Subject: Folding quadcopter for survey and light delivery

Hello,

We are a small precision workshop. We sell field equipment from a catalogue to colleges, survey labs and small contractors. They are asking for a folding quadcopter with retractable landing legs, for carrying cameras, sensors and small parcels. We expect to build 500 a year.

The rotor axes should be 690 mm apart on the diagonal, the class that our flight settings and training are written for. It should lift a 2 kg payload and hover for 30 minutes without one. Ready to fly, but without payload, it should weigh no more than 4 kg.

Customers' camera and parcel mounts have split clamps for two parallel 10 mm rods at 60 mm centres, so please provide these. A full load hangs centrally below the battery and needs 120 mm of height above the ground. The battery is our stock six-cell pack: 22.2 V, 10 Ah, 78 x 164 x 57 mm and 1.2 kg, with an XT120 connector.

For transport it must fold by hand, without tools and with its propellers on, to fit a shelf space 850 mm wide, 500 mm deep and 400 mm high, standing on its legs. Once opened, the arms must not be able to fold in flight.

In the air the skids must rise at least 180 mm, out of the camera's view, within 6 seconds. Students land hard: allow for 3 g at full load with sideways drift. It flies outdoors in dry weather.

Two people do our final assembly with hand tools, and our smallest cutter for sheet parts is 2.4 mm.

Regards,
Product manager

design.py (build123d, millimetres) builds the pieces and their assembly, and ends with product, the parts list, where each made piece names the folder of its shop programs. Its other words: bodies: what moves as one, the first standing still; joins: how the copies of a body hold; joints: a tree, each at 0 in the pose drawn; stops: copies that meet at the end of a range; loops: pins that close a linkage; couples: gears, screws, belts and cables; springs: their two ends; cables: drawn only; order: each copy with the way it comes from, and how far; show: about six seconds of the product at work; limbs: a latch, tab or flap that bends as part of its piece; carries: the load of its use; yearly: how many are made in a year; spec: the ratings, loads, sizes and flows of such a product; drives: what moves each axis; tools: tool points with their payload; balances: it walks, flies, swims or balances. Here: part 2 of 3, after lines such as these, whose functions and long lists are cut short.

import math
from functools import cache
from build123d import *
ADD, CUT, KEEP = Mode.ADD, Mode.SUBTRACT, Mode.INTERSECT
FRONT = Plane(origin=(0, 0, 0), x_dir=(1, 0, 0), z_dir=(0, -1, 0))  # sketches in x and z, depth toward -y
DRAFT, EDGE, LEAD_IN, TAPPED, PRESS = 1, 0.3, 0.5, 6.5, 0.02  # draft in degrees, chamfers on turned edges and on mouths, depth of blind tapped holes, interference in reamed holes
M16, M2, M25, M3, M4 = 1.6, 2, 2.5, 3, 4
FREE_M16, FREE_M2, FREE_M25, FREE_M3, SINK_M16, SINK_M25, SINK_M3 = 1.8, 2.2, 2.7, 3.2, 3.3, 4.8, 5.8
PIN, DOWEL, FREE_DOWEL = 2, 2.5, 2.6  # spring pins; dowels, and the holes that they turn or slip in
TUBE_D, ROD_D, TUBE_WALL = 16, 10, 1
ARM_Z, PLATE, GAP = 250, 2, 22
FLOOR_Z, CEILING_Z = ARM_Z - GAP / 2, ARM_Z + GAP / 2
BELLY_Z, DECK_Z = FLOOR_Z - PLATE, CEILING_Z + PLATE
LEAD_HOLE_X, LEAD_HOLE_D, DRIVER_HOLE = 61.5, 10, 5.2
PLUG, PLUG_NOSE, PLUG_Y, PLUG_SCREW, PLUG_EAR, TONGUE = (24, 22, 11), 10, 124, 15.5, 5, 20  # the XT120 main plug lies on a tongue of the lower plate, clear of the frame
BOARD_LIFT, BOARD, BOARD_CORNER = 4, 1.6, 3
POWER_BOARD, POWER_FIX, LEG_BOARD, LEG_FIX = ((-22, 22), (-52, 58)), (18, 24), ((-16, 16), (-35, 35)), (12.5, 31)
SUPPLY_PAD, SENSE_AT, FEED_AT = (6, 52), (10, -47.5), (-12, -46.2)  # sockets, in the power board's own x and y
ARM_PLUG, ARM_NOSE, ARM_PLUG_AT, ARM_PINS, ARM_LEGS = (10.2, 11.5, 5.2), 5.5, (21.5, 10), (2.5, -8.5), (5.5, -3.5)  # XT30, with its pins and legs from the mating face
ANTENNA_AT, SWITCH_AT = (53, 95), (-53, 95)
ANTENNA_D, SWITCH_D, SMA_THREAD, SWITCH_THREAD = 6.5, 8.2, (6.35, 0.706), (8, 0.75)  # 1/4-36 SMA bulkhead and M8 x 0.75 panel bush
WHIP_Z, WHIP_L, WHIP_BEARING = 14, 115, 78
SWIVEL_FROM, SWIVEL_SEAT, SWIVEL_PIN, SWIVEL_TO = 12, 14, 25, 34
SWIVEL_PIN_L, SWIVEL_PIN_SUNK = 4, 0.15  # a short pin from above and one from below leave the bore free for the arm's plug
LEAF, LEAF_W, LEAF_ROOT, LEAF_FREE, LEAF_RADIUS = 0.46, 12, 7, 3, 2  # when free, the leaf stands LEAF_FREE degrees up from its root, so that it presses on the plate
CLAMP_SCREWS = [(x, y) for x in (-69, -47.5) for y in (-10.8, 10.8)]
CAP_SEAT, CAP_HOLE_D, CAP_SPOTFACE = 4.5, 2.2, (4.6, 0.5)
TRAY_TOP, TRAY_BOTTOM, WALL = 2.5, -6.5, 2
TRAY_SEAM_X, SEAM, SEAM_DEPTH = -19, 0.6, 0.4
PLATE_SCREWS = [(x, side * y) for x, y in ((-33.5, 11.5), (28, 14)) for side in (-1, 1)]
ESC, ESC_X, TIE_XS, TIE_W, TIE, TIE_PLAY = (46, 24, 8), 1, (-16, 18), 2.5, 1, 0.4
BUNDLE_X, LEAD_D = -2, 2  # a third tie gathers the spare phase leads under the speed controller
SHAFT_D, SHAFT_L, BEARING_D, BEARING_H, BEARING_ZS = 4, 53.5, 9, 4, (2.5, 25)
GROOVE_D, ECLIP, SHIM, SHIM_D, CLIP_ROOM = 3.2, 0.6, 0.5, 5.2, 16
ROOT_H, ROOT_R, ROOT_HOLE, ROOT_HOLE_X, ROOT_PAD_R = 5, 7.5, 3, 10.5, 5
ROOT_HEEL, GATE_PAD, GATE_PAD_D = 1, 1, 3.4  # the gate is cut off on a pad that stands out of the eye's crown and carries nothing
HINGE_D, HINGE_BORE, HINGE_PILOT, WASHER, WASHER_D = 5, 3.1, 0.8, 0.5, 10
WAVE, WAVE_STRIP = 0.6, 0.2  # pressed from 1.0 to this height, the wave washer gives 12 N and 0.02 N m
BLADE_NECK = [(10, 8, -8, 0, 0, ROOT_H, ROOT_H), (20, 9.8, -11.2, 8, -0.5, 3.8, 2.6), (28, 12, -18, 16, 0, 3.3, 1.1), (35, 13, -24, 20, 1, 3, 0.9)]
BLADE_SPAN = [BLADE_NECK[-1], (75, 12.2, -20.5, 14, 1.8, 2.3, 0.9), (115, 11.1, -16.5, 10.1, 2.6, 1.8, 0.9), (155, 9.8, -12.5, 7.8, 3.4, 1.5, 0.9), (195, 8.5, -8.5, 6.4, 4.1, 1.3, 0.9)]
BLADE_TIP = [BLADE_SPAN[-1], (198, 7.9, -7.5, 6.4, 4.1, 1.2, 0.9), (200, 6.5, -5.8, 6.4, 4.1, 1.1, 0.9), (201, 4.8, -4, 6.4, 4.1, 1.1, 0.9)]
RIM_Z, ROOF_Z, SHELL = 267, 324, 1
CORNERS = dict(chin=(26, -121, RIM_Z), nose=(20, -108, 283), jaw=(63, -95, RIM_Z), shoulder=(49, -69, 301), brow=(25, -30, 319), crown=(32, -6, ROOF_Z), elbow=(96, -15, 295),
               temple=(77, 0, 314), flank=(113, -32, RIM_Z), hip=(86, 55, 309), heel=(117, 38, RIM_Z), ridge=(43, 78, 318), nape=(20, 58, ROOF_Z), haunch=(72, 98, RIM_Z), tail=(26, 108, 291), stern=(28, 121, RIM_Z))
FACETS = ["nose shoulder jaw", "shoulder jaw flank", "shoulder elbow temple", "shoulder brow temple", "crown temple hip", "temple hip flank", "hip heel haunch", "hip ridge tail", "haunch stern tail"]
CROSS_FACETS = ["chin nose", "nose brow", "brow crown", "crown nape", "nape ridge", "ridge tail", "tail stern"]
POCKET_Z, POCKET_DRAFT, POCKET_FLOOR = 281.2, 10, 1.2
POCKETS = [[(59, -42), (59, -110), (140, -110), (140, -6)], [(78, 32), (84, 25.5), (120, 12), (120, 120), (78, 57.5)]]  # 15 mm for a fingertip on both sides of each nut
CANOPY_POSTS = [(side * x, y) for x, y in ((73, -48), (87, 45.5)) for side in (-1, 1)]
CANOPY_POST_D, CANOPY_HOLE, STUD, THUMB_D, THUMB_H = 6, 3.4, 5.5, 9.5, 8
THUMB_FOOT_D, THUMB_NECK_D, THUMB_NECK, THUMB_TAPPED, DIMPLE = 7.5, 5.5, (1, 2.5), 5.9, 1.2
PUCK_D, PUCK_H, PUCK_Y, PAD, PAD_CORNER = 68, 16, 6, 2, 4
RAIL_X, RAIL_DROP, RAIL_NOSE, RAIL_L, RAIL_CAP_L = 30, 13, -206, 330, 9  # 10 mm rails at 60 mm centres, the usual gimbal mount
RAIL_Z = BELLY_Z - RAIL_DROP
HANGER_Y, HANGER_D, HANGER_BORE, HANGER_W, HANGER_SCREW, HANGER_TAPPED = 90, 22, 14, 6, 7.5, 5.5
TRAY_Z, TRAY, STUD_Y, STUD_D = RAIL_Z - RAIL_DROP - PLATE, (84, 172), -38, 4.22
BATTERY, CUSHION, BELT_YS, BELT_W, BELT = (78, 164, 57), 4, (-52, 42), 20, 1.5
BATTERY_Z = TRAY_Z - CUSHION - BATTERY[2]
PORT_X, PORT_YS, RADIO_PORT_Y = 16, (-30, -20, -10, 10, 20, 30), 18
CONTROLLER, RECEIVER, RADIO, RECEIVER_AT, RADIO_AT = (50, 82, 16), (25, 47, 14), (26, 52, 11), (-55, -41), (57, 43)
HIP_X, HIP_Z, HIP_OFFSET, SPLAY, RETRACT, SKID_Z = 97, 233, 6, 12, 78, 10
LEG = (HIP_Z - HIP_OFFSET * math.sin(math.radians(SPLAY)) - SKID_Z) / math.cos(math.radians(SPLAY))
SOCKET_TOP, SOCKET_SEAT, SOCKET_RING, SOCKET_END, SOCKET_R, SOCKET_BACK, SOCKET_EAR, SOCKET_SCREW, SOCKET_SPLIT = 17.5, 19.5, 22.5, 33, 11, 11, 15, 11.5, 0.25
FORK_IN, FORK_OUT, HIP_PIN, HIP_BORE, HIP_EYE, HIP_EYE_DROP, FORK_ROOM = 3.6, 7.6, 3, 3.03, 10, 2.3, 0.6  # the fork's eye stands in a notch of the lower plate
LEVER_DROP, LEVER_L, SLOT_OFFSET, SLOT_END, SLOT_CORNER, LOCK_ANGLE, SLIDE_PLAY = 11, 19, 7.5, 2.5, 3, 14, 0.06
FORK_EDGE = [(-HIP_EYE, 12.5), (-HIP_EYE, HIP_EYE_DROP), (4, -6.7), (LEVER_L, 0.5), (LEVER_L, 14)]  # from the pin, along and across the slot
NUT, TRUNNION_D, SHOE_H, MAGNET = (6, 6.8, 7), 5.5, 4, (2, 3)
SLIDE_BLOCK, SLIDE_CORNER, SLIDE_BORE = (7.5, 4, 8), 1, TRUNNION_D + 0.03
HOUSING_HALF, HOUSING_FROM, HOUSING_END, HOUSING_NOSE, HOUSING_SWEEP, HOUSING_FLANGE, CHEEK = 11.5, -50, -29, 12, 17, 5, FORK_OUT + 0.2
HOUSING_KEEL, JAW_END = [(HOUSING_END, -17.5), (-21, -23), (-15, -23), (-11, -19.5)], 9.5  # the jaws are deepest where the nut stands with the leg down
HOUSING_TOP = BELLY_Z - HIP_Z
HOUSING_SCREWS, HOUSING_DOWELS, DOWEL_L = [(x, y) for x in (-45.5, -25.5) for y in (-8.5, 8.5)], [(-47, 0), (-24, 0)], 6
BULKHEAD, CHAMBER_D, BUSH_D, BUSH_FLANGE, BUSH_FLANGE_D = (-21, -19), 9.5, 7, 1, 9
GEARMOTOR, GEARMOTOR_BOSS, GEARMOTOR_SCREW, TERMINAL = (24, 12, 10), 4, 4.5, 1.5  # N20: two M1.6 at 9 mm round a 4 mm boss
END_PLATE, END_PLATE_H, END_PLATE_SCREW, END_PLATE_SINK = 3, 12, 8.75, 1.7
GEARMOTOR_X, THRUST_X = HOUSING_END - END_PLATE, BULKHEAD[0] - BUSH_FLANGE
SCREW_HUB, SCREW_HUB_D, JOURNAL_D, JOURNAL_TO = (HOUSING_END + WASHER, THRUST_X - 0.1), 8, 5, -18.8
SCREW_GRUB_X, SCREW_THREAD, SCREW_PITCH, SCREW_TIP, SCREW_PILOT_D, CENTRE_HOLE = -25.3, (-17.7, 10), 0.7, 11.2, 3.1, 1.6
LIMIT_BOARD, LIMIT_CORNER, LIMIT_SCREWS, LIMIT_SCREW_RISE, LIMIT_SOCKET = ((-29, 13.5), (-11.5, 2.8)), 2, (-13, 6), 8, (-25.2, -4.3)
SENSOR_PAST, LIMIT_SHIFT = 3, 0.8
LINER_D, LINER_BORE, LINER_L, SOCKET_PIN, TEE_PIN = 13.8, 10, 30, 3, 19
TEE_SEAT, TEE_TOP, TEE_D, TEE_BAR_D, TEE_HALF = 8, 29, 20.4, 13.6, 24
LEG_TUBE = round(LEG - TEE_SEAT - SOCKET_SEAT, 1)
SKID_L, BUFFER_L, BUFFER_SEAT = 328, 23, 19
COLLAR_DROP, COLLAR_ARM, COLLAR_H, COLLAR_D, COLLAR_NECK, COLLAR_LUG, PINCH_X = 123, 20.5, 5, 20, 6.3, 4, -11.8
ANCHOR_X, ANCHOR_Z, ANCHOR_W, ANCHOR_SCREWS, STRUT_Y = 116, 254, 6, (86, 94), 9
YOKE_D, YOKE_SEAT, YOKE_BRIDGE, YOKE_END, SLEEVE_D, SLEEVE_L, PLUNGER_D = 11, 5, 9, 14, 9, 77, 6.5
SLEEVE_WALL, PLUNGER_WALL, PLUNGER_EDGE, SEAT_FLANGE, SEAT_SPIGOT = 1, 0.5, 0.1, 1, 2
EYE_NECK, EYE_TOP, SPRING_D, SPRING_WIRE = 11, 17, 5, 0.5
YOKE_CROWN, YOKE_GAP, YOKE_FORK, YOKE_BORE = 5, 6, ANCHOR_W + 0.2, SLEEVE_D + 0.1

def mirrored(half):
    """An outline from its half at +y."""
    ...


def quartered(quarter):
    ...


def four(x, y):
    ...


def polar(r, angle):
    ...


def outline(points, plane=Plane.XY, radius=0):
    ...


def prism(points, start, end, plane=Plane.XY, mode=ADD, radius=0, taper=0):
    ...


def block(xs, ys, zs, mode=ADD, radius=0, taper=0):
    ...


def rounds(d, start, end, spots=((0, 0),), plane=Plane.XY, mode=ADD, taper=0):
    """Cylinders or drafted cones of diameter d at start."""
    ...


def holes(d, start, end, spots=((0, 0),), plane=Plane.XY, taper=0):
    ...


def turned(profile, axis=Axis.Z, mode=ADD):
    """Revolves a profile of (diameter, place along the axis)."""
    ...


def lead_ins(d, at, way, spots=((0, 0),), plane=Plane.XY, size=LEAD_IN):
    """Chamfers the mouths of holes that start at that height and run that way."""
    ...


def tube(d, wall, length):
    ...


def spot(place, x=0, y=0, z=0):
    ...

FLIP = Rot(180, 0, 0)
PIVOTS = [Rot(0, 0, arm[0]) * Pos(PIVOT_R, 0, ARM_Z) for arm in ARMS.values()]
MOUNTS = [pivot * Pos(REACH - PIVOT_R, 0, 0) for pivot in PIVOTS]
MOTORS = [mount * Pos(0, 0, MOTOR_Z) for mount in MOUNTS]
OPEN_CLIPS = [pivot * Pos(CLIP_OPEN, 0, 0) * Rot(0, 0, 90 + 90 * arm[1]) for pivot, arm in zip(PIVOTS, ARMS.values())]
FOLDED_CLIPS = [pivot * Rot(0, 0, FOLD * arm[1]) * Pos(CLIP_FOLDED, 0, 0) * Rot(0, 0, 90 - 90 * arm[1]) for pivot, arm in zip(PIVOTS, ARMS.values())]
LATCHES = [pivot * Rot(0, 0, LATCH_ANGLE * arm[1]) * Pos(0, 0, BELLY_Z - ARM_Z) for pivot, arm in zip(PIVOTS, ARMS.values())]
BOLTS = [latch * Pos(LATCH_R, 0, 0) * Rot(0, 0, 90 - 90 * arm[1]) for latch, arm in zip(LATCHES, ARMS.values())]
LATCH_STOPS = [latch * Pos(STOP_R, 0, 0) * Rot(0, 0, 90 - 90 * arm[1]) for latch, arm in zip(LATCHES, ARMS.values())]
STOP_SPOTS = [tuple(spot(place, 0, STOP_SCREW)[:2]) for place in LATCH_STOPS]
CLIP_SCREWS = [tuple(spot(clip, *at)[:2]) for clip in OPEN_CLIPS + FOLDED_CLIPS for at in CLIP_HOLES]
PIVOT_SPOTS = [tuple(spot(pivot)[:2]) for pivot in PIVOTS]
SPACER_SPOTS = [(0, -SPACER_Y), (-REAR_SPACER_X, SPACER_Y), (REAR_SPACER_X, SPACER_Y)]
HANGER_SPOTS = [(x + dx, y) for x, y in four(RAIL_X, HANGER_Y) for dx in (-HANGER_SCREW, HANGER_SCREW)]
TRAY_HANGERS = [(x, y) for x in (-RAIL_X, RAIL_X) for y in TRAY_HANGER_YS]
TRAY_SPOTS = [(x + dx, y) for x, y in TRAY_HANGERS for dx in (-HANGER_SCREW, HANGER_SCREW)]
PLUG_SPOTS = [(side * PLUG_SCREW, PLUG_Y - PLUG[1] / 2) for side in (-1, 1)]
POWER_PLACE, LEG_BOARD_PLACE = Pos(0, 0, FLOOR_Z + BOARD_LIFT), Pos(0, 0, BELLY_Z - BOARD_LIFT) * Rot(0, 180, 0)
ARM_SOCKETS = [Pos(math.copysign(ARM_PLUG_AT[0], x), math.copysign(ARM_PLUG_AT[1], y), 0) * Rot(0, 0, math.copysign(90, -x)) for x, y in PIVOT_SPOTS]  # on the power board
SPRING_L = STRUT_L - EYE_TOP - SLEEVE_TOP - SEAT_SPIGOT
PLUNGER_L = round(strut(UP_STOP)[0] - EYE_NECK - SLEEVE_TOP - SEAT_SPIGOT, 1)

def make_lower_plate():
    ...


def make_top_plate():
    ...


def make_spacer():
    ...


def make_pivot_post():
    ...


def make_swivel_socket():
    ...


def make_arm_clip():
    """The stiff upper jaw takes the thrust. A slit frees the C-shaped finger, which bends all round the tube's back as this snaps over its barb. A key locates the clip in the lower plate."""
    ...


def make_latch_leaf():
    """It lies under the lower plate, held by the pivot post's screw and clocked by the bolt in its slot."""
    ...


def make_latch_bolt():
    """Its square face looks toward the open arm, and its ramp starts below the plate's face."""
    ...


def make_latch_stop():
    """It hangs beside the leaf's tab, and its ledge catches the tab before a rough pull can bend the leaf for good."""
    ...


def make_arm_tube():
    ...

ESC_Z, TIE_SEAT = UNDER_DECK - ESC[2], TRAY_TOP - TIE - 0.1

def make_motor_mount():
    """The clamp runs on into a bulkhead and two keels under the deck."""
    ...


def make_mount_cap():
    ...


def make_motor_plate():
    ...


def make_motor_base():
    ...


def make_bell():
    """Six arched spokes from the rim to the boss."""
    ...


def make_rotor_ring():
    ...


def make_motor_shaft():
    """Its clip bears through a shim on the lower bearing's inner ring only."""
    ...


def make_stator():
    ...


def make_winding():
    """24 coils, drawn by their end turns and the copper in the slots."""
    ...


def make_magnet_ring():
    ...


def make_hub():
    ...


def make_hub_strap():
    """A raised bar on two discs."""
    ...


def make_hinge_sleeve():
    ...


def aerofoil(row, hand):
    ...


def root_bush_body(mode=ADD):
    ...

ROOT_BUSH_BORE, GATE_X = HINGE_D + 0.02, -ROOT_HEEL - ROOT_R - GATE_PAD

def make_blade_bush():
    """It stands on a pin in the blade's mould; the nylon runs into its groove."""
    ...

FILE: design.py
def blade(hand):
    neck, half = BLADE_NECK[0][:2]
    with BuildPart() as piece:
        for rows in (BLADE_NECK, BLADE_SPAN, BLADE_TIP):
            loft([aerofoil(row, hand) for row in rows])
        with BuildSketch(Plane.XY.offset(-ROOT_H / 2)):
            with Locations((-ROOT_HEEL, 0)):
                Circle(ROOT_R)
            Polygon((-ROOT_HEEL, -ROOT_R), (neck, -half), (neck, half), (-ROOT_HEEL, ROOT_R), align=None)
        extrude(amount=ROOT_H)
        rounds(2 * ROOT_PAD_R, 0, ROOT_H / 2, [(ROOT_HOLE_X + 1, 0)])
        rounds(GATE_PAD_D, GATE_X, -ROOT_R, plane=Plane.YZ, taper=-20)
        root_bush_body(CUT)
        holes(ROOT_HOLE, -ROOT_H, ROOT_H, [(ROOT_HOLE_X, 0)])
        lead_ins(ROOT_HOLE, ROOT_H / 2, -1, [(ROOT_HOLE_X, 0)])
    return piece.part


def make_blade_ccw():
    return blade(1)


def make_blade_cw():
    return blade(-1)


# Canopy
@cache
def canopy_planes():
    corner = {name: Vector(*at) for name, at in CORNERS.items()}
    flipped = lambda p: Vector(-p.X, p.Y, p.Z)
    triples = [[corner[name] for name in facet.split()] for facet in FACETS]
    triples += [[flipped(p) for p in triple] for triple in triples]
    triples += [[corner[a], corner[b], flipped(corner[a])] for a, b in map(str.split, CROSS_FACETS)]
    normals = [(b - a).cross(c - a).normalized() for a, b, c in triples]
    return [Plane(triple[0], z_dir=n * math.copysign(1, n.Z)) for triple, n in zip(triples, normals)]


def canopy_body(inset, bottom):
    """The solid under the canopy's skin, inset from the outside, from the height bottom upward."""
    dents = []
    for side in (-1, 1):
        for pocket in POCKETS:
            with BuildPart() as dent:
                prism([(side * x, y) for x, y in pocket], POCKET_Z - (POCKET_FLOOR - inset if inset else 0), ROOF_Z + 10, taper=-POCKET_DRAFT)
                if inset:
                    offset(amount=inset, kind=Kind.INTERSECTION)
                fillet(dent.edges().filter_by(lambda edge: edge.center().Z < ROOF_Z), 1.5 + inset)
            dents.append(dent.part)
    with BuildPart() as body:
        block((-200, 200), (-200, 200), (bottom, ROOF_Z + 1))
        for plane in canopy_planes():
            split(bisect_by=plane.offset(-inset), keep=Keep.BOTTOM)
        add(dents, mode=CUT)
    return body.part


def make_canopy():
    outside, inside = canopy_body(0, RIM_Z), canopy_body(SHELL, RIM_Z - 1)
    with BuildPart() as piece:
        add(outside)
        add(inside, mode=CUT)
        holes(CANOPY_HOLE, POCKET_Z - 2 * SHELL, POCKET_Z + 1, CANOPY_POSTS)
    return piece.part


CANOPY_POST_H, RELIEF, RELIEF_D = POCKET_Z - POCKET_FLOOR - DECK_Z, 1.3, 2.3
STUD_PROFILE = [(M3 - 0.8, CANOPY_POST_H + STUD), (M3, CANOPY_POST_H + STUD - 0.4), (M3, CANOPY_POST_H + RELIEF)]


def make_canopy_post():
    top = CANOPY_POST_H
    with BuildPart() as piece:
        turned([(0, top + STUD), *STUD_PROFILE, (RELIEF_D, top + RELIEF), (RELIEF_D, top), (CANOPY_POST_D, top), (CANOPY_POST_D, EDGE), (CANOPY_POST_D - 2 * EDGE, 0), (0, 0)])
        holes(M25, 0, TAPPED)
    return piece.part


THUMB_PROFILE = [(THUMB_FOOT_D, 0), (THUMB_FOOT_D, THUMB_NECK[1]), (THUMB_D, THUMB_NECK[1]), (THUMB_D, THUMB_H - 1), (THUMB_D - 2, THUMB_H)]


def make_thumb_nut():
    with BuildPart() as piece:
        turned([(0, 0), *THUMB_PROFILE, (DIMPLE, THUMB_H), (0, THUMB_H - DIMPLE / 2)])
        turned([(d, z) for d, ends in ((THUMB_NECK_D, THUMB_NECK), (THUMB_D, THUMB_NECK[::-1])) for z in ends], mode=CUT)
        holes(M3, 0, THUMB_TAPPED)
    return piece.part


# Rails and battery
def make_rail():
    return tube(ROD_D, TUBE_WALL, RAIL_L)


def ferrule(d, length, seat, floor, hole):
    """A turned cap that is glued over the end of a tube."""
    with BuildPart() as piece:
        turned([(hole, 0), (d - 2 * EDGE, 0), (d, EDGE), (d, length), (seat, length), (seat, floor), (hole, floor)])
    return piece.part


RAIL_CAP = dict(d=ROD_D + 1.6, length=RAIL_CAP_L, seat=ROD_D + 0.05, floor=1, hole=6)
SLEEVE_BUSH = dict(d=SLEEVE_D + 1.8, length=4.5, seat=SLEEVE_D + 0.05, floor=1.5, hole=PLUNGER_D + 0.1)


def make_rail_cap():
    return ferrule(**RAIL_CAP)


def make_hanger():
    foot = HANGER_SCREW + 3
    with BuildPart() as piece:
        with BuildSketch(FRONT) as profile:
            Circle(HANGER_D / 2)
            Rectangle(2 * foot, RAIL_DROP, align=(Align.CENTER, Align.MIN))
            fillet(profile.vertices().filter_by(lambda v: 1 < v.Y < RAIL_DROP - 1), 4)
            Circle(HANGER_BORE / 2, mode=CUT)
        extrude(amount=HANGER_W / 2, both=True)
        holes(M25, RAIL_DROP, RAIL_DROP - HANGER_TAPPED, [(-HANGER_SCREW, 0), (HANGER_SCREW, 0)])
    return piece.part


def make_battery_tray():
    half = TRAY[0] / 2
    with BuildPart() as piece:
        block((-half, half), (-TRAY[1] / 2, TRAY[1] / 2), (0, PLATE), radius=6)
        with BuildSketch():
            with Locations(*((side * (BATTERY[0] / 2 + 5), y) for side in (-1, 1) for y in BELT_YS)):
                RectangleRounded(10, BELT_W + 5, 2)
            with Locations((-18, -8), (18, -8), (0, 0)):
                SlotOverall(40, 10, rotation=90)
        extrude(amount=PLATE, mode=CUT)
        holes(FREE_M25, 0, PLATE, TRAY_SPOTS)
        holes(STUD_D, 0, PLATE, [(0, STUD_Y)])
    return piece.part


def pad(width, length, thickness):
    with BuildPart() as piece:
        block((-width / 2, width / 2), (-length / 2, length / 2), (0, thickness), radius=PAD_CORNER)
    return piece.part


BATTERY_PAD, CONTROLLER_PAD, PUCK_PAD_D = (70, 126, CUSHION), (44, 72, PAD), 44


PAD_HOLES, PAD_HOLE_D = [(x, y) for x, y in TRAY_SPOTS if abs(x) < BATTERY_PAD[0] / 2 and abs(y) < BATTERY_PAD[1] / 2], 7  # over two screw heads


def make_battery_pad():
    with BuildPart() as piece:
        add(pad(*BATTERY_PAD))
        holes(PAD_HOLE_D, 0, CUSHION, PAD_HOLES)
    return piece.part


def make_controller_pad():
    return pad(*CONTROLLER_PAD)


def make_puck_pad():
    with BuildPart() as piece:
        rounds(PUCK_PAD_D, 0, PAD)
    return piece.part


# Retracts
SOCKET_BORE, SOCKET_SINK, CAP_EAR, END_PLATE_BORE, FREE_SOCKET_PIN = TUBE_D + 0.05, 4, 6, GEARMOTOR_BOSS + 0.1, SOCKET_PIN + 0.1
SOCKET_SCREW_Z = -(SOCKET_RING + SOCKET_END) / 2
SOCKET_SPOTS = [(y, SOCKET_SCREW_Z) for y in (-SOCKET_SCREW, SOCKET_SCREW)]
END_PLATE_SPOTS, GEARMOTOR_SPOTS = ([(-y, 0), (y, 0)] for y in (END_PLATE_SCREW, GEARMOTOR_SCREW))


def make_retract_housing():
    """The screw's hub runs in the chamber, the fork between the cheeks, and the nut's shoes in their slots. The flange reaches over the gear motor."""
    top, under, guide = HOUSING_TOP, HOUSING_TOP - HOUSING_FLANGE, (SHOE_H + SLIDE_PLAY) / 2
    tip, heel, axis = (JAW_END, -math.sqrt(HOUSING_SWEEP ** 2 - JAW_END ** 2)), polar(HOUSING_SWEEP, SPLAY - 90), [(0, -LEVER_DROP)]
    with BuildPart() as piece:
        with BuildSketch(FRONT) as side:
            with BuildLine():
                Polyline(tip, (JAW_END, -LEVER_DROP - guide - LEAD_IN), (JAW_END - LEAD_IN, -LEVER_DROP - guide), (HOUSING_NOSE - LEAD_IN, guide - LEVER_DROP), (HOUSING_NOSE, guide + LEAD_IN - LEVER_DROP),
                         (HOUSING_NOSE, top), (HOUSING_FROM, top), (HOUSING_FROM, under), (HOUSING_END, under), *HOUSING_KEEL, heel)
                RadiusArc(heel, tip, -HOUSING_SWEEP)
            make_face()
            fillet(side.vertices().sort_by_distance((HOUSING_END, under))[0], 2.5)
            fillet(side.vertices().sort_by_distance(HOUSING_KEEL[-1])[0], 6)
            with Locations((0, -LEVER_DROP)):
                SlotOverall(-2 * BULKHEAD[1] - 1, 2 * guide, mode=CUT)
        extrude(amount=HOUSING_HALF, both=True)
        mouth = [(BULKHEAD[1], CHEEK), (HOUSING_NOSE - LEAD_IN, CHEEK), (HOUSING_NOSE, CHEEK + LEAD_IN)]
        prism(mirrored(mouth), -2 * HOUSING_SWEEP, top, mode=CUT)
        holes(CHAMBER_D, HOUSING_END, BULKHEAD[0], axis, Plane.YZ)
        holes(BUSH_D, *BULKHEAD, axis, Plane.YZ)
        holes(M2, HOUSING_END, HOUSING_END + TAPPED, [(y, -LEVER_DROP) for y, _ in END_PLATE_SPOTS], Plane.YZ)
        holes(HIP_PIN - PRESS, -HOUSING_HALF, HOUSING_HALF, plane=FRONT)
        holes(M2, -HOUSING_HALF, -CHEEK, [(x, LIMIT_SCREW_RISE - LEVER_DROP) for x in LIMIT_SCREWS], FRONT)
        holes(M25, top, top - TAPPED, HOUSING_SCREWS)
        holes(DOWEL - PRESS, top, under, HOUSING_DOWELS)
    return piece.part


def make_end_plate():
    """Carries the gear motor by its face, and takes the screw's thrust in lifting. It centres on the screw before it is tightened."""
    with BuildPart() as piece:
        prism(quartered([(HOUSING_HALF, END_PLATE_H / 2)]), 0, END_PLATE, Plane.YZ, radius=1.5)
        holes(END_PLATE_BORE, 0, END_PLATE, plane=Plane.YZ)
        holes(FREE_M2, 0, END_PLATE, END_PLATE_SPOTS, Plane.YZ)
        holes(FREE_M16, 0, END_PLATE, GEARMOTOR_SPOTS, Plane.YZ)
        holes(SINK_M16, END_PLATE - END_PLATE_SINK, END_PLATE, GEARMOTOR_SPOTS, Plane.YZ)
    return piece.part


def socket_plan(plane):
    """The clamp seen along the tube: round with two ears inboard, square outboard."""
    with BuildSketch(plane, mode=Mode.PRIVATE) as plan:
        Circle(SOCKET_R)
        split(bisect_by=Plane.YZ, keep=Keep.BOTTOM)
        add(outline(mirrored([(-CAP_EAR, SOCKET_EAR), (SOCKET_BACK, SOCKET_EAR)])))
        fillet(plan.vertices().filter_by(lambda v: abs(v.Y) > SOCKET_EAR - 0.1), 1)
        fillet(plan.vertices().filter_by(lambda v: v.X < 0 and 1 < abs(v.Y) < SOCKET_R), 3.5)
    return plan.sketch

def make_leg_socket():
    """The slide blocks run in the slots of its fork. A closed ring, narrow enough to pass the limit board, takes the tube's end, and a dowel clocks it."""
    along, across, half = polar(1, LOCK_ANGLE - SPLAY), polar(1, LOCK_ANGLE - SPLAY - 90), (SLIDE_BLOCK[2] + SLIDE_PLAY) / 2
    lever = lambda back, down: (HIP_OFFSET - along[0] * back + across[0] * down, -along[1] * back + across[1] * down)
    nose, waist = lever(*FORK_EDGE[-1])[0], (SOCKET_BACK, 1.2 - SOCKET_TOP)
    with BuildPart() as piece:
        extrude(socket_plan(Plane.XY.offset(-SOCKET_END)), SOCKET_END - SOCKET_RING)
        split(bisect_by=Plane.YZ.offset(SOCKET_SPLIT))
        with BuildSketch(Plane.XY.offset(-SOCKET_RING)) as ring_plan:
            Circle(SOCKET_R)
            Rectangle(SOCKET_BACK, 2 * SOCKET_R, align=(Align.MIN, Align.CENTER))
            Rectangle(-nose, 2 * FORK_OUT, align=(Align.MAX, Align.CENTER))
            fillet(ring_plan.vertices().filter_by(lambda v: nose + 1 < v.X < -1), 2.1)
        extrude(amount=SOCKET_RING - SOCKET_TOP)
        with BuildSketch(FRONT) as prong:
            with Locations(lever(0, HIP_EYE_DROP)):
                Circle(HIP_EYE)
            add(outline([*(lever(*corner) for corner in FORK_EDGE), (nose, -SOCKET_TOP), (SOCKET_BACK, -SOCKET_TOP), waist]))
            fillet(prong.vertices().sort_by_distance(waist)[0], 2.1)
            with Locations(lever(LEVER_L, SLOT_OFFSET)):
                RectangleRounded(2 * (LEVER_L - SLOT_END), 2 * half, SLOT_CORNER, rotation=LOCK_ANGLE - SPLAY, mode=CUT)
            add(outline([lever(LEVER_L + 0.1 - back, SLOT_OFFSET + side * (half + LEAD_IN - back)) for side, back in ((1, 0), (1, LEAD_IN), (-1, LEAD_IN), (-1, 0))]), mode=CUT)
        extrude(amount=FORK_OUT, both=True)
        block((-20, 20), (-FORK_IN, FORK_IN), (-SOCKET_TOP, 10), CUT)
        holes(SOCKET_BORE, -SOCKET_END, -SOCKET_SEAT)
        holes(HIP_BORE, -FORK_OUT, FORK_OUT, [(HIP_OFFSET, 0)], FRONT)
        holes(SOCKET_PIN - PRESS, 0, SOCKET_BACK, [(0, SOCKET_SCREW_Z)], Plane.YZ)
        holes(FREE_M25, 0, SOCKET_BACK, SOCKET_SPOTS, Plane.YZ)
        holes(SINK_M25, SOCKET_BACK - SOCKET_SINK, SOCKET_BACK, SOCKET_SPOTS, Plane.YZ)
    return piece.part


def make_socket_cap():
    with BuildPart() as piece:
        extrude(socket_plan(Plane.XY.offset(-SOCKET_END)), SOCKET_END - SOCKET_RING - SOCKET_SPLIT)
        split(bisect_by=Plane.YZ.offset(-SOCKET_SPLIT), keep=Keep.BOTTOM)
        holes(TUBE_D, -SOCKET_END, -SOCKET_RING)
        holes(M25, -SOCKET_R, 0, SOCKET_SPOTS, Plane.YZ)
    return piece.part


SCREW_PROFILE = [(SCREW_PILOT_D, SCREW_TIP), (SCREW_PILOT_D, SCREW_THREAD[1]), (M4, SCREW_THREAD[1] - LEAD_IN), (M4, JOURNAL_TO), (JOURNAL_D - 0.05, JOURNAL_TO - LEAD_IN), (JOURNAL_D - 0.05, SCREW_HUB[1]), (SCREW_HUB_D, SCREW_HUB[1])]
SCREW_BORE, SCREW_BORE_L = 3.02, 7.2  # takes the 3 mm D-shaft of an N20 gear motor


def make_lead_screw():
    """Its hub is caught between the bush's flange and a washer on the end plate. A plain pilot leads the nut on, and keeps the hole for the lathe's centre."""
    back = SCREW_HUB[0]
    with BuildPart() as piece:
        turned([(0, SCREW_TIP - CENTRE_HOLE / 2), (CENTRE_HOLE, SCREW_TIP), *SCREW_PROFILE, (SCREW_HUB_D, back + EDGE), (SCREW_HUB_D - 2 * EDGE, back), (0, back)], Axis.X)
        holes(SCREW_BORE, back, back + SCREW_BORE_L, plane=Plane.YZ)
        holes(M2, 0, SCREW_HUB_D, [(SCREW_GRUB_X, 0)])
    return piece.part


NUT_HALF, TRUNNION_HALF, MAGNET_SEAT = HOUSING_HALF - 0.2, CHEEK - 0.1, MAGNET[0] + 0.05


def make_drive_nut():
    """A crosshead. Each trunnion carries a slide block, and its end is a flat shoe in the housing. Thread, shoes and blocks get PTFE grease."""
    r = TRUNNION_D / 2
    with BuildPart() as piece:
        rounds(TRUNNION_D, -TRUNNION_HALF, TRUNNION_HALF, plane=FRONT)
        with BuildSketch(FRONT):
            Circle(r)
            Rectangle(TRUNNION_D, SHOE_H, mode=KEEP)
        extrude(amount=NUT_HALF, both=True)
        Box(*NUT)
        holes(M4, -NUT[0], NUT[0], plane=Plane.YZ)
        holes(MAGNET_SEAT, -NUT_HALF, MAGNET[1] - NUT_HALF, plane=FRONT)
    return piece.part


def make_slide_block():
    """It turns on the nut's trunnion and lies flat in the fork's slot at every angle of the leg."""
    length, thick, high = SLIDE_BLOCK
    with BuildPart() as piece:
        with BuildSketch(FRONT):
            RectangleRounded(length, high, SLIDE_CORNER)
            Circle(SLIDE_BORE / 2, mode=CUT)
        extrude(amount=thick / 2, both=True)
    return piece.part


LEG_PINS = dict(socket=LEG + SOCKET_SCREW_Z - TEE_SEAT, collar=LEG - COLLAR_DROP - TEE_SEAT, tee=TEE_PIN - TEE_SEAT)  # heights on the tube


def make_leg_tube():
    with BuildPart() as piece:
        add(tube(TUBE_D, TUBE_WALL, LEG_TUBE))
        holes(FREE_SOCKET_PIN, 0, TUBE_D, [(0, LEG_PINS["socket"])], Plane.YZ)
        holes(PIN, -TUBE_D, TUBE_D, [(0, LEG_PINS["collar"])], FRONT)
        holes(PIN, -TUBE_D, TUBE_D, [(0, LEG_PINS["tee"])], Plane.YZ)
    return piece.part


LINER_PIN = LEG_PINS["socket"] - LEG_TUBE + LINER_L


def make_tube_liner():
    """Bonded into the tube's top, so that the clamp can't crush it and the landing's moment enters it over two diameters."""
    with BuildPart() as piece:
        rounds(LINER_D, 0, LINER_L)
        chamfer(piece.edges().filter_by(GeomType.CIRCLE), LEAD_IN)
        holes(LINER_BORE, 0, LINER_L)
        holes(FREE_SOCKET_PIN, 0, TUBE_D, [(0, LINER_PIN)], Plane.YZ)
    return piece.part


def make_skid():
    return tube(ROD_D, TUBE_WALL, SKID_L)


def tee_room(mode=CUT):
    turned([(0, TEE_SEAT), (TUBE_D + 0.05, TEE_SEAT), (TUBE_D + 0.45, TEE_TOP - 0.5), (TUBE_D + 1.4, TEE_TOP), (0, TEE_TOP)], mode=mode)
    for side in (-1, 1):
        rounds(ROD_D + 0.05, 0, side * TEE_HALF, plane=FRONT, mode=mode, taper=-0.55)


def make_tee():
    with BuildPart() as piece:
        turned([(0, 0), (TEE_BAR_D - 1, 0), (TEE_D, TEE_SEAT + 2), (TEE_D, TEE_TOP), (0, TEE_TOP)])
        rounds(TEE_BAR_D, -TEE_HALF, TEE_HALF, plane=FRONT)
        for side in (-1, 1):
            rounds(TEE_BAR_D + 1.4, side * (TEE_HALF - 3), side * TEE_HALF, plane=FRONT)
            prism([(0, 4), (side * 19, 4), (side * 19, 6.6), (side * 10, 16), (0, 16)], -1, 1, Plane.YZ)
        prism(quartered([(SEAM / 2, TEE_D / 2 + SEAM_DEPTH)]), TEE_SEAT + 2, TEE_TOP)
        tee_room()
        holes(PIN, -TEE_D, TEE_D, [(0, TEE_PIN)], Plane.YZ)
    return piece.part


def make_buffer():
    d, cap = 2 * SKID_Z, 17
    with BuildPart() as piece:
        turned([(0, DIMPLE / 2), (2 * DIMPLE, 0), (cap - 2, 0), (cap, 1), (cap, 10), (d - 1, 10), (d, 10.5), (d, 18), (d - 1.2, 18.5), (d - 1.2, 19.5), (d, 20), (d, BUFFER_L - 1), (d - 2, BUFFER_L),
                (ROD_D + 1, BUFFER_L), (ROD_D - 0.3, BUFFER_L - 0.6), (ROD_D - 0.3, BUFFER_L - BUFFER_SEAT), (0, BUFFER_L - BUFFER_SEAT)])
    return piece.part


# Spring struts
def make_spring_collar():
    half = COLLAR_H / 2
    with BuildPart() as piece:
        with BuildSketch() as plan:
            Circle(COLLAR_D / 2)
            with Locations((-11, 0)):
                Rectangle(7, 2 * COLLAR_LUG)
            Rectangle(COLLAR_ARM + 3, 2 * COLLAR_NECK, align=(Align.MIN, Align.CENTER))
            fillet(plan.vertices().filter_by(lambda v: abs(math.hypot(v.X, v.Y) - COLLAR_D / 2) < 0.01), 2.1)
            Circle(TUBE_D / 2, mode=CUT)
            with Locations((-11, 0)):
                Rectangle(10, 1.6, mode=CUT)
            with Locations((14, 0)):
                Circle(3, mode=CUT)
        extrude(amount=half, both=True)
        holes(FREE_DOWEL, -10, 10, [(COLLAR_ARM, 0)], FRONT)
        holes(PIN, -COLLAR_D, COLLAR_D, plane=FRONT)
        holes(FREE_M2, 0, COLLAR_LUG, [(PINCH_X, 0)], FRONT)
        holes(M2, -COLLAR_LUG, 0, [(PINCH_X, 0)], FRONT)
    return piece.part


def make_strut_anchor():
    top, back = CEILING_Z - ANCHOR_Z, ANCHOR_SCREWS[0] - ANCHOR_X - 4
    with BuildPart() as piece:
        with BuildSketch(FRONT):
            with BuildLine():
                Polyline((0, 3.5), (-10, 3.5), (-18, top), (back, top), (back, -3.5), (0, -3.5))
                ThreePointArc((0, -3.5), (3.5, 0), (0, 3.5))
            make_face()
            fillet(vertices().filter_by(lambda v: abs(v.X + 10) < 0.1), 6)
        extrude(amount=ANCHOR_W / 2, both=True)
        holes(DOWEL - PRESS, -ANCHOR_W, ANCHOR_W, plane=FRONT)
        holes(M25, top, top - TAPPED, [(x - ANCHOR_X, 0) for x in ANCHOR_SCREWS])
    return piece.part


def make_strut_yoke():
    """Two round sockets on a bridge."""
    r, spots, fork = YOKE_D / 2, [(0, -STRUT_Y), (0, STRUT_Y)], YOKE_FORK / 2
    with BuildPart() as piece:
        with BuildSketch(Plane.XY.offset(-YOKE_BRIDGE)):
            SlotCenterToCenter(2 * STRUT_Y, YOKE_D, rotation=90)
        extrude(amount=YOKE_BRIDGE + r)
        rounds(YOKE_D, -YOKE_END, -YOKE_BRIDGE, spots)
        prism([(-r, -2 * YOKE_END), (r, -2 * YOKE_END), (r, r), (-r, r)], -20, 20, FRONT, KEEP, radius=YOKE_CROWN)
        prism([(side * y, z) for side in (1, -1) for y, z in [(fork, -YOKE_GAP), (fork, r - LEAD_IN), (fork + LEAD_IN, r)][::side]], -r, r, Plane.YZ, CUT)
        holes(YOKE_BORE, -YOKE_END, -YOKE_SEAT, spots)
        lead_ins(YOKE_BORE, -YOKE_END, 1, spots)
        holes(FREE_DOWEL, -20, 20, plane=FRONT)
    return piece.part


def make_strut_sleeve():
    return tube(SLEEVE_D, SLEEVE_WALL, SLEEVE_L)


def make_sleeve_bush():
    return ferrule(**SLEEVE_BUSH)


def make_plunger():
    """Its ends are faced, as its length sets the leg's up-stop, and their edges are broken for the spring and the bush."""
    with BuildPart() as piece:
        add(tube(PLUNGER_D, PLUNGER_WALL, PLUNGER_L))
        chamfer(piece.edges().filter_by(GeomType.CIRCLE), PLUNGER_EDGE)
    return piece.part


HOOK_PEG, HOOK_AT, HOOK_D = [(3.4, 0), (3.4, 3.7), (2.8, 4)], 2, 1.2  # a spring's hook goes through the hole in this peg
EYE_PROFILE = [(4.4, -3), (5, -2.7), (5, EYE_NECK - 1.5), (PLUNGER_D, EYE_NECK - 1.5), (PLUNGER_D, EYE_NECK), (PLUNGER_D - 1.05, EYE_NECK), (PLUNGER_D - 1.05, EYE_TOP), *((d, EYE_TOP + z) for d, z in HOOK_PEG)]
SEAT_D = SLEEVE_D - 2 * SLEEVE_WALL - 0.2
SEAT_PROFILE = [(SLEEVE_D, -SEAT_FLANGE), (SLEEVE_D, 0), (SEAT_D, 0), (SEAT_D, SEAT_SPIGOT - EDGE), (SEAT_D - 2 * EDGE, SEAT_SPIGOT), *((d, SEAT_SPIGOT + z) for d, z in HOOK_PEG)]


def make_plunger_eye():
    with BuildPart() as piece:
        turned([(0, EYE_PROFILE[0][1]), *EYE_PROFILE, (0, EYE_PROFILE[-1][1])])
        holes(DOWEL - PRESS, -4, 4, plane=FRONT)
        holes(HOOK_D, -4, 4, [(0, EYE_TOP + HOOK_AT)], FRONT)
    return piece.part


def make_spring_seat():
    """With the sleeve slid down the plunger, a wire hook draws the spring out of both, and it is hooked on in the open. The seat then rests on the sleeve's end."""
    with BuildPart() as piece:
        turned([(0, SEAT_PROFILE[0][1]), *SEAT_PROFILE, (0, SEAT_PROFILE[-1][1])])
        holes(HOOK_D, -4, 4, [(0, SEAT_SPIGOT + HOOK_AT)], FRONT)
    return piece.part


def make_leg_spring():
    return tube(SPRING_D, SPRING_WIRE, SPRING_L)


# Boards
def board(xs, ys, corner, *drilled):
    with BuildPart() as piece:
        block(xs, ys, (0, BOARD), radius=corner)
        for d, spots in drilled:
            holes(d, 0, BOARD, spots)
    return piece.part


def socket_holes(x, y):
    return [tuple(spot(socket, side * x, y)[:2]) for socket in ARM_SOCKETS for side in (-1, 1)]


LIMIT_HOLES = [(x, -LIMIT_SCREW_RISE) for x in LIMIT_SCREWS]


def make_power_board():
    return board(*POWER_BOARD, BOARD_CORNER, (FREE_M25, four(*POWER_FIX)), (4.4, [SUPPLY_PAD, (-SUPPLY_PAD[0], SUPPLY_PAD[1])]), (1.9, socket_holes(*ARM_PINS)), (1, socket_holes(*ARM_LEGS)))


def make_leg_board():
    return board(*LEG_BOARD, BOARD_CORNER, (FREE_M25, four(*LEG_FIX)))


def make_limit_board():
    """Its two Hall switches see the magnet in the nut at the ends of the stroke."""
    with BuildPart() as piece:
        add(board(*LIMIT_BOARD, LIMIT_CORNER))
        with BuildSketch():
            with Locations(*LIMIT_HOLES):
                SlotCenterToCenter(2 * LIMIT_SHIFT, FREE_M2)
        extrude(amount=BOARD, mode=CUT)
    return piece.part


# Bought parts
def screw(d, length, head_d, head_h, key, button=False):
    with BuildPart() as piece:
        head = [(head_d, 0.25), (head_d * 0.8, head_h * 0.7), (head_d / 2, head_h)] if button else [(head_d, head_h - 0.25), (head_d - 0.5, head_h)]
        turned([(0, -length), (d - 0.6, -length), (d, 0.3 - length), (d, 0), (head_d, 0), *head, (0, head_h)])
        with BuildSketch(Plane.XY.offset(head_h)):
            RegularPolygon(key / 2, 6, major_radius=False)
        extrude(amount=-0.55 * head_h, mode=CUT)
    return piece.part


def cap_screw(d, length):
    return screw(d, length, {M16: 3, M2: 3.8, M25: 4.5, M3: 5.5}[d], d, {M16: 1.5, M2: 1.5, M25: 2, M3: 2.5}[d])


def button_screw(d, length):
    return screw(d, length, {M25: 4.7, M3: 5.7}[d], 0.55 * d, {M25: 1.5, M3: 2}[d], button=True)


def set_screw(d, length):
    with BuildPart() as piece:
        turned([(0, -length), (0.76 * d, -length), (d, 0.12 * d - length), (d, 0), (0, 0)])
        with BuildSketch():
            RegularPolygon(d / 4, 6, major_radius=False)
        extrude(amount=-0.39 * d, mode=CUT)
    return piece.part


def dowel(d, length):
    with BuildPart() as piece:
        rounds(d, 0, length)
        chamfer(piece.edges().filter_by(GeomType.CIRCLE), d / 10)
    return piece.part


def spring_pin(d, length):
    """A little larger than its hole, which squeezes its slot."""
    with BuildPart() as piece:
        add(dowel(d + 0.08, length))
        holes(0.6 * d, 0, length)
        block((0, d), (-0.1, 0.1), (0, length), CUT)
    return piece.part


def ring(outside, bore, height):
    return tube(outside, (outside - bore) / 2, height)


def make_grommet(bore, hole, wall):
    half, lip = wall / 2, hole + 1.6
    with BuildPart() as piece:
        side = [(bore, half + 2), (lip - 2, half + 2), (lip, half + 1), (lip, half), (hole + 0.2, half)]
        turned(side + [(d, -z) for d, z in reversed(side)])
    return piece.part


def thin_nut(d, flats, height):
    with BuildPart() as piece:
        with BuildSketch():
            RegularPolygon(flats / 2, 6, major_radius=False)
            Circle(d / 2, mode=CUT)
        extrude(amount=height)
    return piece.part


def press_nut(d, height):
    """A broaching nut or standoff. Its knurl is 4.68 across and cuts into the laminate; drawn at the knurl's root"""
    with BuildPart() as piece:
        turned([(d, -1.5), (STUD_D + 0.08, -1.5), (STUD_D + 0.08, 0), (5.56, 0), (5.56, height), (d, height)])
    return piece.part


def cable_tie(leads=0):
    """Drawn tight round deck and speed controller, and round the leads that lie side by side under it."""
    half, high, wide = ESC[1] / 2, TIE_SEAT - ESC_Z, leads * (LEAD_D + 0.1) / 2
    inside = [(half, 0), (half, high), (-half, high), (-half, 0), *([(-wide, -LEAD_D), (wide, -LEAD_D)] if leads else [])]
    with BuildPart() as piece:
        with BuildSketch(Plane.YZ):
            add(outline(inside))
            offset(amount=TIE)
        extrude(amount=TIE_W / 2, both=True)
        block((-2.2, 2.2), (half + 0.5, half + 4), (-0.5, 3.5), radius=0.6)
        prism(inside, -TIE_W, TIE_W, Plane.YZ, CUT)
    return piece.part


def make_wave_washer():
    r = WASHER_D / 2
    with BuildPart() as piece:
        with BuildSketch(FRONT):
            with BuildLine():
                ThreePointArc((-r, 0), (0, WAVE - WAVE_STRIP), (r, 0))
                Line((r, 0), (r, WAVE_STRIP))
                ThreePointArc((r, WAVE_STRIP), (0, WAVE), (-r, WAVE_STRIP))
                Line((-r, WAVE_STRIP), (-r, 0))
            make_face()
        extrude(amount=r, both=True)
        rounds(WASHER_D - 0.1, -1, 1, mode=KEEP)
        holes(HINGE_D + 0.3, -1, 1)
    return piece.part


def make_e_clip(groove, outside):
    with BuildPart() as piece:
        with BuildSketch():
            Circle(outside / 2)
            Circle(groove / 2, mode=CUT)
            Rectangle(outside, 0.84 * groove, align=(Align.MIN, Align.CENTER), mode=CUT)
        extrude(amount=ECLIP)
    return piece.part


def make_screw_bush():
    bore, seat, length = JOURNAL_D + 0.03, BUSH_D + 0.03, BULKHEAD[1] - THRUST_X
    with BuildPart() as piece:
        turned([(bore, 0), (BUSH_FLANGE_D, 0), (BUSH_FLANGE_D, BUSH_FLANGE), (seat, BUSH_FLANGE), (seat, length - EDGE), (seat - 2 * EDGE, length), (bore, length)])
    return piece.part


TERMINAL_Y, GEARMOTOR_THREAD = 4.3, 2.5


def make_gearmotor():
    length, width, height = GEARMOTOR
    with BuildPart() as piece:
        block((-9, 0), (-width / 2, width / 2), (-height / 2, height / 2))
        with BuildSketch(Plane.YZ.offset(-length)):
            Circle(width / 2)
            Rectangle(width, height, mode=KEEP)
        extrude(amount=length - 9)
        rounds(GEARMOTOR_BOSS, 0, 0.7, plane=Plane.YZ)
        rounds(5, -length, -length - 1.2, plane=Plane.YZ)
        for y in (-TERMINAL_Y, TERMINAL_Y):
            block((-length - TERMINAL, -length), (y - 0.2, y + 0.2), (-0.8, 0.8))
        holes(3.05, -4, 1, plane=Plane.YZ)
        holes(M16, -GEARMOTOR_THREAD, 0, GEARMOTOR_SPOTS, Plane.YZ)
    return piece.part


def make_gearmotor_shaft():
    with BuildPart() as piece:
        rounds(3, -4, 10, plane=Plane.YZ)
        block((2, 10), (-2, 2), (1, 2), CUT)
    return piece.part


def case(size, edge, sockets=()):
    """A cased unit standing on z = 0, with its sockets (x, y, width, length) sunk into the top."""
    with BuildPart() as piece:
        Box(*size, align=(Align.CENTER, Align.CENTER, Align.MIN))
        fillet(piece.edges(), edge)
        for x, y, width, length in sockets:
            block((x - width / 2, x + width / 2), (y - length / 2, y + length / 2), (size[2] - 4, size[2]), CUT)
    return piece.part


def plug(size, nose, length, socket):
    """Half of an XT pair, keyed by two bevels. The halves meet at y = 0, where the socket's nose enters the plug toward +y."""
    (width, _, height), grip = size, 0.02 * socket
    bevel, wall = height / 5, height / 9
    with BuildPart() as piece:
        prism([(-width / 2, 0), (width / 2 - bevel, 0), (width / 2, bevel), (width / 2, height - bevel), (width / 2 - bevel, height), (-width / 2, height)], 0, length if socket else -length, FRONT)
        block((wall - width / 2 - grip, width / 2 - bevel + grip), (0, nose), (wall, height - wall), ADD if socket else CUT)
    return piece.part


def make_supply_plug():
    """The panel half, with a threaded insert in each ear."""
    with BuildPart() as piece:
        add(plug(PLUG, PLUG_NOSE, PLUG[1], False))
        for side in (-1, 1):
            block((side * (PLUG[0] / 2 - 1), side * (PLUG_SCREW + 3.5)), (PLUG[1] / 2 - 3.5, PLUG[1] / 2 + 3.5), (0, PLUG_EAR), radius=0.8)
            holes(M25, 0, PLUG_EAR, [(side * PLUG_SCREW, PLUG[1] / 2)])
    return piece.part


def make_arm_socket():
    """Right-angled, on two pins and two legs."""
    with BuildPart() as piece:
        add(plug(ARM_PLUG, ARM_NOSE, 6, True))
        for side in (-1, 1):
            block((side * ARM_PINS[0] - 1, side * ARM_PINS[0] + 1), (ARM_PINS[1] - 1, -5), (0, ARM_PLUG[2] - 1.5))
            block((side * (ARM_LEGS[0] - 1.5), side * (ARM_LEGS[0] + 0.4)), (ARM_LEGS[1] - 0.6, ARM_LEGS[1] + 0.6), (0, 2.5))
            for d, (x, y) in ((1.7, ARM_PINS), (0.8, ARM_LEGS)):
                rounds(d, 0, -BOARD - 1, [(side * x, y)])
    return piece.part


def make_puck():
    r = PUCK_D / 2
    with BuildPart() as piece:
        with BuildSketch(FRONT):
            with BuildLine():
                Line((0, 0), (r - 10, 0))
                ThreePointArc((r - 10, 0), (r - 3, 2), (r, 6.5))
                Polyline((r, 6.5), (r - 0.4, 6.8), (r, 7.1))
                ThreePointArc((r, 7.1), (r - 4, 11.6), (r - 14, PUCK_H - 1.4))
                Line((r - 14, PUCK_H - 1.4), (r - 14.4, PUCK_H - 1))
                ThreePointArc((r - 14.4, PUCK_H - 1), (10, PUCK_H - 0.25), (0, PUCK_H))
                Line((0, PUCK_H), (0, 0))
            make_face()
        revolve(axis=Axis.Z)
        rounds(11, r - 10, r + 2, [(0, 6.5)], FRONT)
        holes(4.4, r - 2, r + 2, [(0, 6.5)], FRONT)
    return piece.part


def make_belt():
    half, top = BATTERY[0] / 2, TRAY_Z + PLATE - BATTERY_Z
    with BuildPart() as piece:
        prism([(-half - BELT, -BELT), (half + BELT, -BELT), (half + BELT, top + BELT), (-half - BELT, top + BELT)], -BELT_W / 2, BELT_W / 2, FRONT, radius=2)
        block((-half, half), (-BELT_W, BELT_W), (0, top), CUT)
    return piece.part


def make_buckle():
    with BuildPart() as piece:
        prism([(-12, -7), (12, -7), (12, 7), (-12, 7)], 0, 2.5, Plane.YZ, radius=3)
        block((0, 3), (-9.5, 9.5), (-2, 2), CUT)
    return piece.part


def make_antenna():
    """An SMA bulkhead socket with a rigid right-angled whip, which can only swing level, 45 mm under the blades."""
    whip = Plane((0, 0, WHIP_Z), z_dir=(*polar(1, WHIP_BEARING), 0))
    with BuildPart() as piece:
        turned([(0, -PLATE - 3), (SMA_THREAD[0], -PLATE - 3), (SMA_THREAD[0], 0), (9, 0), (9, 8), (7.5, 8), (7.5, WHIP_Z + 3), (6, WHIP_Z + 4), (0, WHIP_Z + 4)])
        for d, start, end in ((5.5, 0, 14), (3.2, 14, WHIP_L - 22), (4.5, WHIP_L - 22, WHIP_L)):
            rounds(d, start, end, plane=whip)
    return piece.part


def make_safety_switch():
    with BuildPart() as piece:
        turned([(0, -PLATE - 4), (6, -PLATE - 4), (6, -PLATE - 2), (10, -PLATE - 2), (10, -PLATE), (SWITCH_THREAD[0], -PLATE), (SWITCH_THREAD[0], 8), (0, 8)])
    return piece.part


if __name__ == "__main__":
    along_y, along_x = Rot(-90, 0, 0), Rot(0, 90, 0)
    clip, swivel, arm_tube, mount, cap, motor_plate = make_arm_clip(), make_swivel_socket(), make_arm_tube(), make_motor_mount(), make_mount_cap(), make_motor_plate()
    base, bell, rotor_ring, shaft, stator, winding, magnets = make_motor_base(), make_bell(), make_rotor_ring(), make_motor_shaft(), make_stator(), make_winding(), make_magnet_ring()
    hub, hub_strap, blade_cw, blade_ccw = make_hub(), make_hub_strap(), make_blade_cw(), make_blade_ccw()
    spacer, pivot_post, canopy_post, thumb_nut = make_spacer(), make_pivot_post(), make_canopy_post(), make_thumb_nut()
    hanger, grommet, rail, rail_cap, belt, buckle = make_hanger(), make_grommet(ROD_D - 0.4, HANGER_BORE, HANGER_W), make_rail(), make_rail_cap(), make_belt(), make_buckle()
    housing, end_plate, socket, socket_cap, lead_screw, drive_nut = make_retract_housing(), make_end_plate(), make_leg_socket(), make_socket_cap(), make_lead_screw(), make_drive_nut()
    gearmotor, gearmotor_shaft, screw_bush, limit_board, magnet = make_gearmotor(), make_gearmotor_shaft(), make_screw_bush(), make_limit_board(), dowel(*MAGNET)
    leg_tube, liner, tee, skid, buffer, collar, anchor = make_leg_tube(), make_tube_liner(), make_tee(), make_skid(), make_buffer(), make_spring_collar(), make_strut_anchor()
    yoke, sleeve, bush, plunger, eye, spring, spring_seat = make_strut_yoke(), make_strut_sleeve(), make_sleeve_bush(), make_plunger(), make_plunger_eye(), make_leg_spring(), make_spring_seat()
    outer_ring, inner_ring, shim, e_clip = ring(BEARING_D, 5.8, BEARING_H), ring(5.6, SHAFT_D, BEARING_H), ring(SHIM_D, SHAFT_D + 0.1, SHIM), make_e_clip(GROOVE_D, 7)
    hinge_sleeve, blade_washer, wave_washer, thrust_washer = make_hinge_sleeve(), ring(WASHER_D, HINGE_D + 0.1, WASHER), make_wave_washer(), ring(7, FREE_M3, WASHER)
    standoff, arm_socket, arm_plug = press_nut(M25, BOARD_LIFT), make_arm_socket(), plug(ARM_PLUG, ARM_NOSE, ARM_PLUG[1], False)
    esc, esc_tie, lead_tie = case(ESC, 2), cable_tie(), cable_tie(leads=3)
    frame_screw, clip_screw, plate_screw, clamp_screw = button_screw(M25, 6), button_screw(M25, 8), cap_screw(M25, 8), cap_screw(M25, 10)
    spacer_screw, pinch_screw, limit_screw, board_screw, socket_screw = cap_screw(M2, 6), cap_screw(M2, 8), cap_screw(M2, 5), cap_screw(M25, 6), cap_screw(M25, 12)
    motor_screw, hub_screw, blade_screw, face_screw, screw_grub = button_screw(M3, 6), cap_screw(M3, 10), cap_screw(M3, 16), cap_screw(M16, 3), set_screw(M2, 3)
    swivel_pin, blade_bush, slide_block = spring_pin(PIN, SWIVEL_PIN_L), make_blade_bush(), make_slide_block()
    latch_leaf, latch_bolt, latch_screw, latch_stop = make_latch_leaf(), make_latch_bolt(), cap_screw(M2, 4), make_latch_stop()

    cross_pin, hip_pin, strut_pin, housing_pin, socket_pin = spring_pin(PIN, 20), dowel(HIP_PIN, 22), dowel(DOWEL, 24), dowel(DOWEL, DOWEL_L), dowel(SOCKET_PIN, 8)
    hangers = [Pos(x, y, RAIL_Z) for x, y in four(RAIL_X, HANGER_Y)] + [Pos(x, y, RAIL_Z) * FLIP for x, y in TRAY_HANGERS]
    ports = [(x, y, 8, 4) for x in (-PORT_X, PORT_X) for y in PORT_YS]
    assembly = Compound(children=[
        Pos(0, 0, BELLY_Z) * make_lower_plate(),  # Lower plate-1
        Pos(0, 0, CEILING_Z) * make_top_plate(),  # Top plate-1
        *[Pos(*at, FLOOR_Z) * spacer for at in SPACER_SPOTS],  # Spacer
        *[Pos(*at, BELLY_Z) * FLIP * spacer_screw for at in SPACER_SPOTS] + [Pos(*at, DECK_Z) * spacer_screw for at in SPACER_SPOTS],  # Spacer screw
        *[Pos(*at, FLOOR_Z) * pivot_post for at in PIVOT_SPOTS],  # Pivot post
        *[Pos(*at, BELLY_Z - LEAF) * FLIP * frame_screw for at in PIVOT_SPOTS] + [Pos(*at, DECK_Z) * frame_screw for at in PIVOT_SPOTS],  # Pivot screw
        *[place * latch_leaf for place in LATCHES],  # Latch leaf
        *[place * latch_bolt for place in BOLTS],  # Latch bolt
        *[place * Pos(0, 0, -LEAF) * FLIP * latch_screw for place in BOLTS],  # Latch screw
        *[place * latch_stop for place in LATCH_STOPS],  # Latch stop
        *[Pos(*at, FLOOR_Z) * frame_screw for at in STOP_SPOTS],  # Stop screw
        *[place * clip for place in OPEN_CLIPS[:2]],  # Red clip
        *[place * clip for place in OPEN_CLIPS[2:] + FOLDED_CLIPS],  # Black clip
        *[Pos(*at, BELLY_Z) * FLIP * clip_screw for at in CLIP_SCREWS] + [Pos(*at, DECK_Z) * clip_screw for at in CLIP_SCREWS],  # Clip screw
        Pos(0, 0, 0) * make_canopy(),  # Canopy-1
        *[Pos(*at, DECK_Z) * canopy_post for at in CANOPY_POSTS],  # Canopy post
        *[Pos(*at, CEILING_Z) * FLIP * frame_screw for at in CANOPY_POSTS],  # Post screw
        *[Pos(*at, POCKET_Z) * thumb_nut for at in CANOPY_POSTS],  # Thumb nut
        Pos(0, PUCK_Y, ROOF_Z) * make_puck_pad(),  # Puck pad-1
        Pos(0, PUCK_Y, ROOF_Z + PAD) * make_puck(),  # Positioning puck-1
        Pos(0, 0, DECK_Z) * make_controller_pad(),  # Controller pad-1
        Pos(0, 0, DECK_Z + PAD) * case(CONTROLLER, 2, ports),  # Flight controller-1
        Pos(*RECEIVER_AT, DECK_Z) * case(RECEIVER, 1.5, [(0, RADIO_PORT_Y, 10, 4)]),  # Receiver-1
        Pos(*RADIO_AT, DECK_Z) * case(RADIO, 1.5, [(0, -RADIO_PORT_Y, 10, 4)]),  # Telemetry radio-1
        Pos(*ANTENNA_AT, FLOOR_Z) * make_antenna(),  # Antenna-1
        Pos(*ANTENNA_AT, BELLY_Z) * FLIP * thin_nut(SMA_THREAD[0], 8, 2),  # Antenna nut-1
        Pos(*SWITCH_AT, FLOOR_Z) * make_safety_switch(),  # Safety switch-1
        Pos(*SWITCH_AT, FLOOR_Z) * thin_nut(SWITCH_THREAD[0], 10, 2),  # Switch nut-1
        *[Pos(x, 0, CEILING_Z + PLATE / 2) * make_grommet(7, LEAD_HOLE_D, PLATE) for x in (-LEAD_HOLE_X, LEAD_HOLE_X)],  # Lead grommet
        POWER_PLACE * make_power_board(),  # Power board-1
        *[POWER_PLACE * place * Pos(0, 0, BOARD) * arm_socket for place in ARM_SOCKETS],  # Arm socket
        *[POWER_PLACE * place * Pos(0, 0, BOARD) * arm_plug for place in ARM_SOCKETS],  # Arm plug
        LEG_BOARD_PLACE * make_leg_board(),  # Leg board-1
        *[Pos(*at, FLOOR_Z) * standoff for at in four(*POWER_FIX)] + [Pos(*at, BELLY_Z) * FLIP * standoff for at in four(*LEG_FIX)],  # Board spacer
        *[place * Pos(*at, BOARD) * board_screw for place, fix in ((POWER_PLACE, POWER_FIX), (LEG_BOARD_PLACE, LEG_FIX)) for at in four(*fix)],  # Board screw
        *[place * hanger for place in hangers],  # Hanger
        *[place * along_y * grommet for place in hangers],  # Grommet
        *[Pos(*at, FLOOR_Z) * frame_screw for at in HANGER_SPOTS] + [Pos(*at, TRAY_Z) * FLIP * frame_screw for at in TRAY_SPOTS],  # Hanger screw
        *[Pos(x, RAIL_NOSE, RAIL_Z) * along_y * rail for x in (-RAIL_X, RAIL_X)],  # Rail
        *[Pos(x, y, RAIL_Z) * Rot(turn, 0, 0) * rail_cap for y, turn in ((RAIL_NOSE - 1, -90), (RAIL_NOSE + RAIL_L + 1, 90)) for x in (-RAIL_X, RAIL_X)],  # Rail cap
        Pos(0, 0, TRAY_Z) * make_battery_tray(),  # Battery tray-1
        Pos(0, STUD_Y, TRAY_Z + PLATE) * press_nut(M3, 1.5),  # Accessory nut-1
        Pos(0, 0, TRAY_Z - CUSHION) * make_battery_pad(),  # Battery pad-1
        Pos(0, 0, BATTERY_Z) * case(BATTERY, 2.5),  # Battery-1
        *[Pos(0, y, BATTERY_Z) * belt for y in BELT_YS],  # Battery strap
        *[Pos(BATTERY[0] / 2 + BELT, y, TRAY_Z - 9) * buckle for y in BELT_YS[1:]] + [Pos(-BATTERY[0] / 2 + 22, y, BATTERY_Z - BELT) * along_x * buckle for y in BELT_YS[:1]],  # Strap buckle
        Pos(0, PLUG_Y, FLOOR_Z) * Rot(0, 0, 180) * make_supply_plug(),  # Supply plug-1
        *[Pos(*at, BELLY_Z) * FLIP * frame_screw for at in PLUG_SPOTS],  # Tongue screw
        Pos(0, PLUG_Y, FLOOR_Z) * Rot(0, 0, 180) * plug(PLUG, PLUG_NOSE, PLUG[1], True),  # Battery plug-1
        *[place * swivel for place in PIVOTS[:2]],  # Red swivel
        *[place * swivel for place in PIVOTS[2:]],  # Black swivel
        *[place * Rot(turn, 0, 0) * Pos(SWIVEL_PIN, 0, GAP / 2 - SWIVEL_PIN_SUNK - SWIVEL_PIN_L) * swivel_pin for place in PIVOTS for turn in (0, 180)],  # Swivel pin
        *[place * Pos(SWIVEL_SEAT, 0, 0) * arm_tube for place in PIVOTS],  # Arm tube
        *[place * mount for place in MOUNTS[:2]],  # Red mount
        *[place * mount for place in MOUNTS[2:]],  # Black mount
        *[place * cap for place in MOUNTS[:2]],  # Red mount cap
        *[place * cap for place in MOUNTS[2:]],  # Black mount cap
        *[place * Pos(*at, CAP_SEAT) * clamp_screw for place in MOUNTS for at in CLAMP_SCREWS],  # Clamp screw
        *[place * Pos(0, 0, TRAY_TOP) * motor_plate for place in MOUNTS],  # Motor plate
        *[place * Pos(*at, 0) * plate_screw for place in MOTORS for at in PLATE_SCREWS],  # Plate screw
        *[place * Pos(ESC_X, 0, ESC_Z) * esc for place in MOUNTS],  # Speed controller
        *[place * Pos(x, 0, ESC_Z) * esc_tie for place in MOUNTS for x in TIE_XS],  # Cable tie
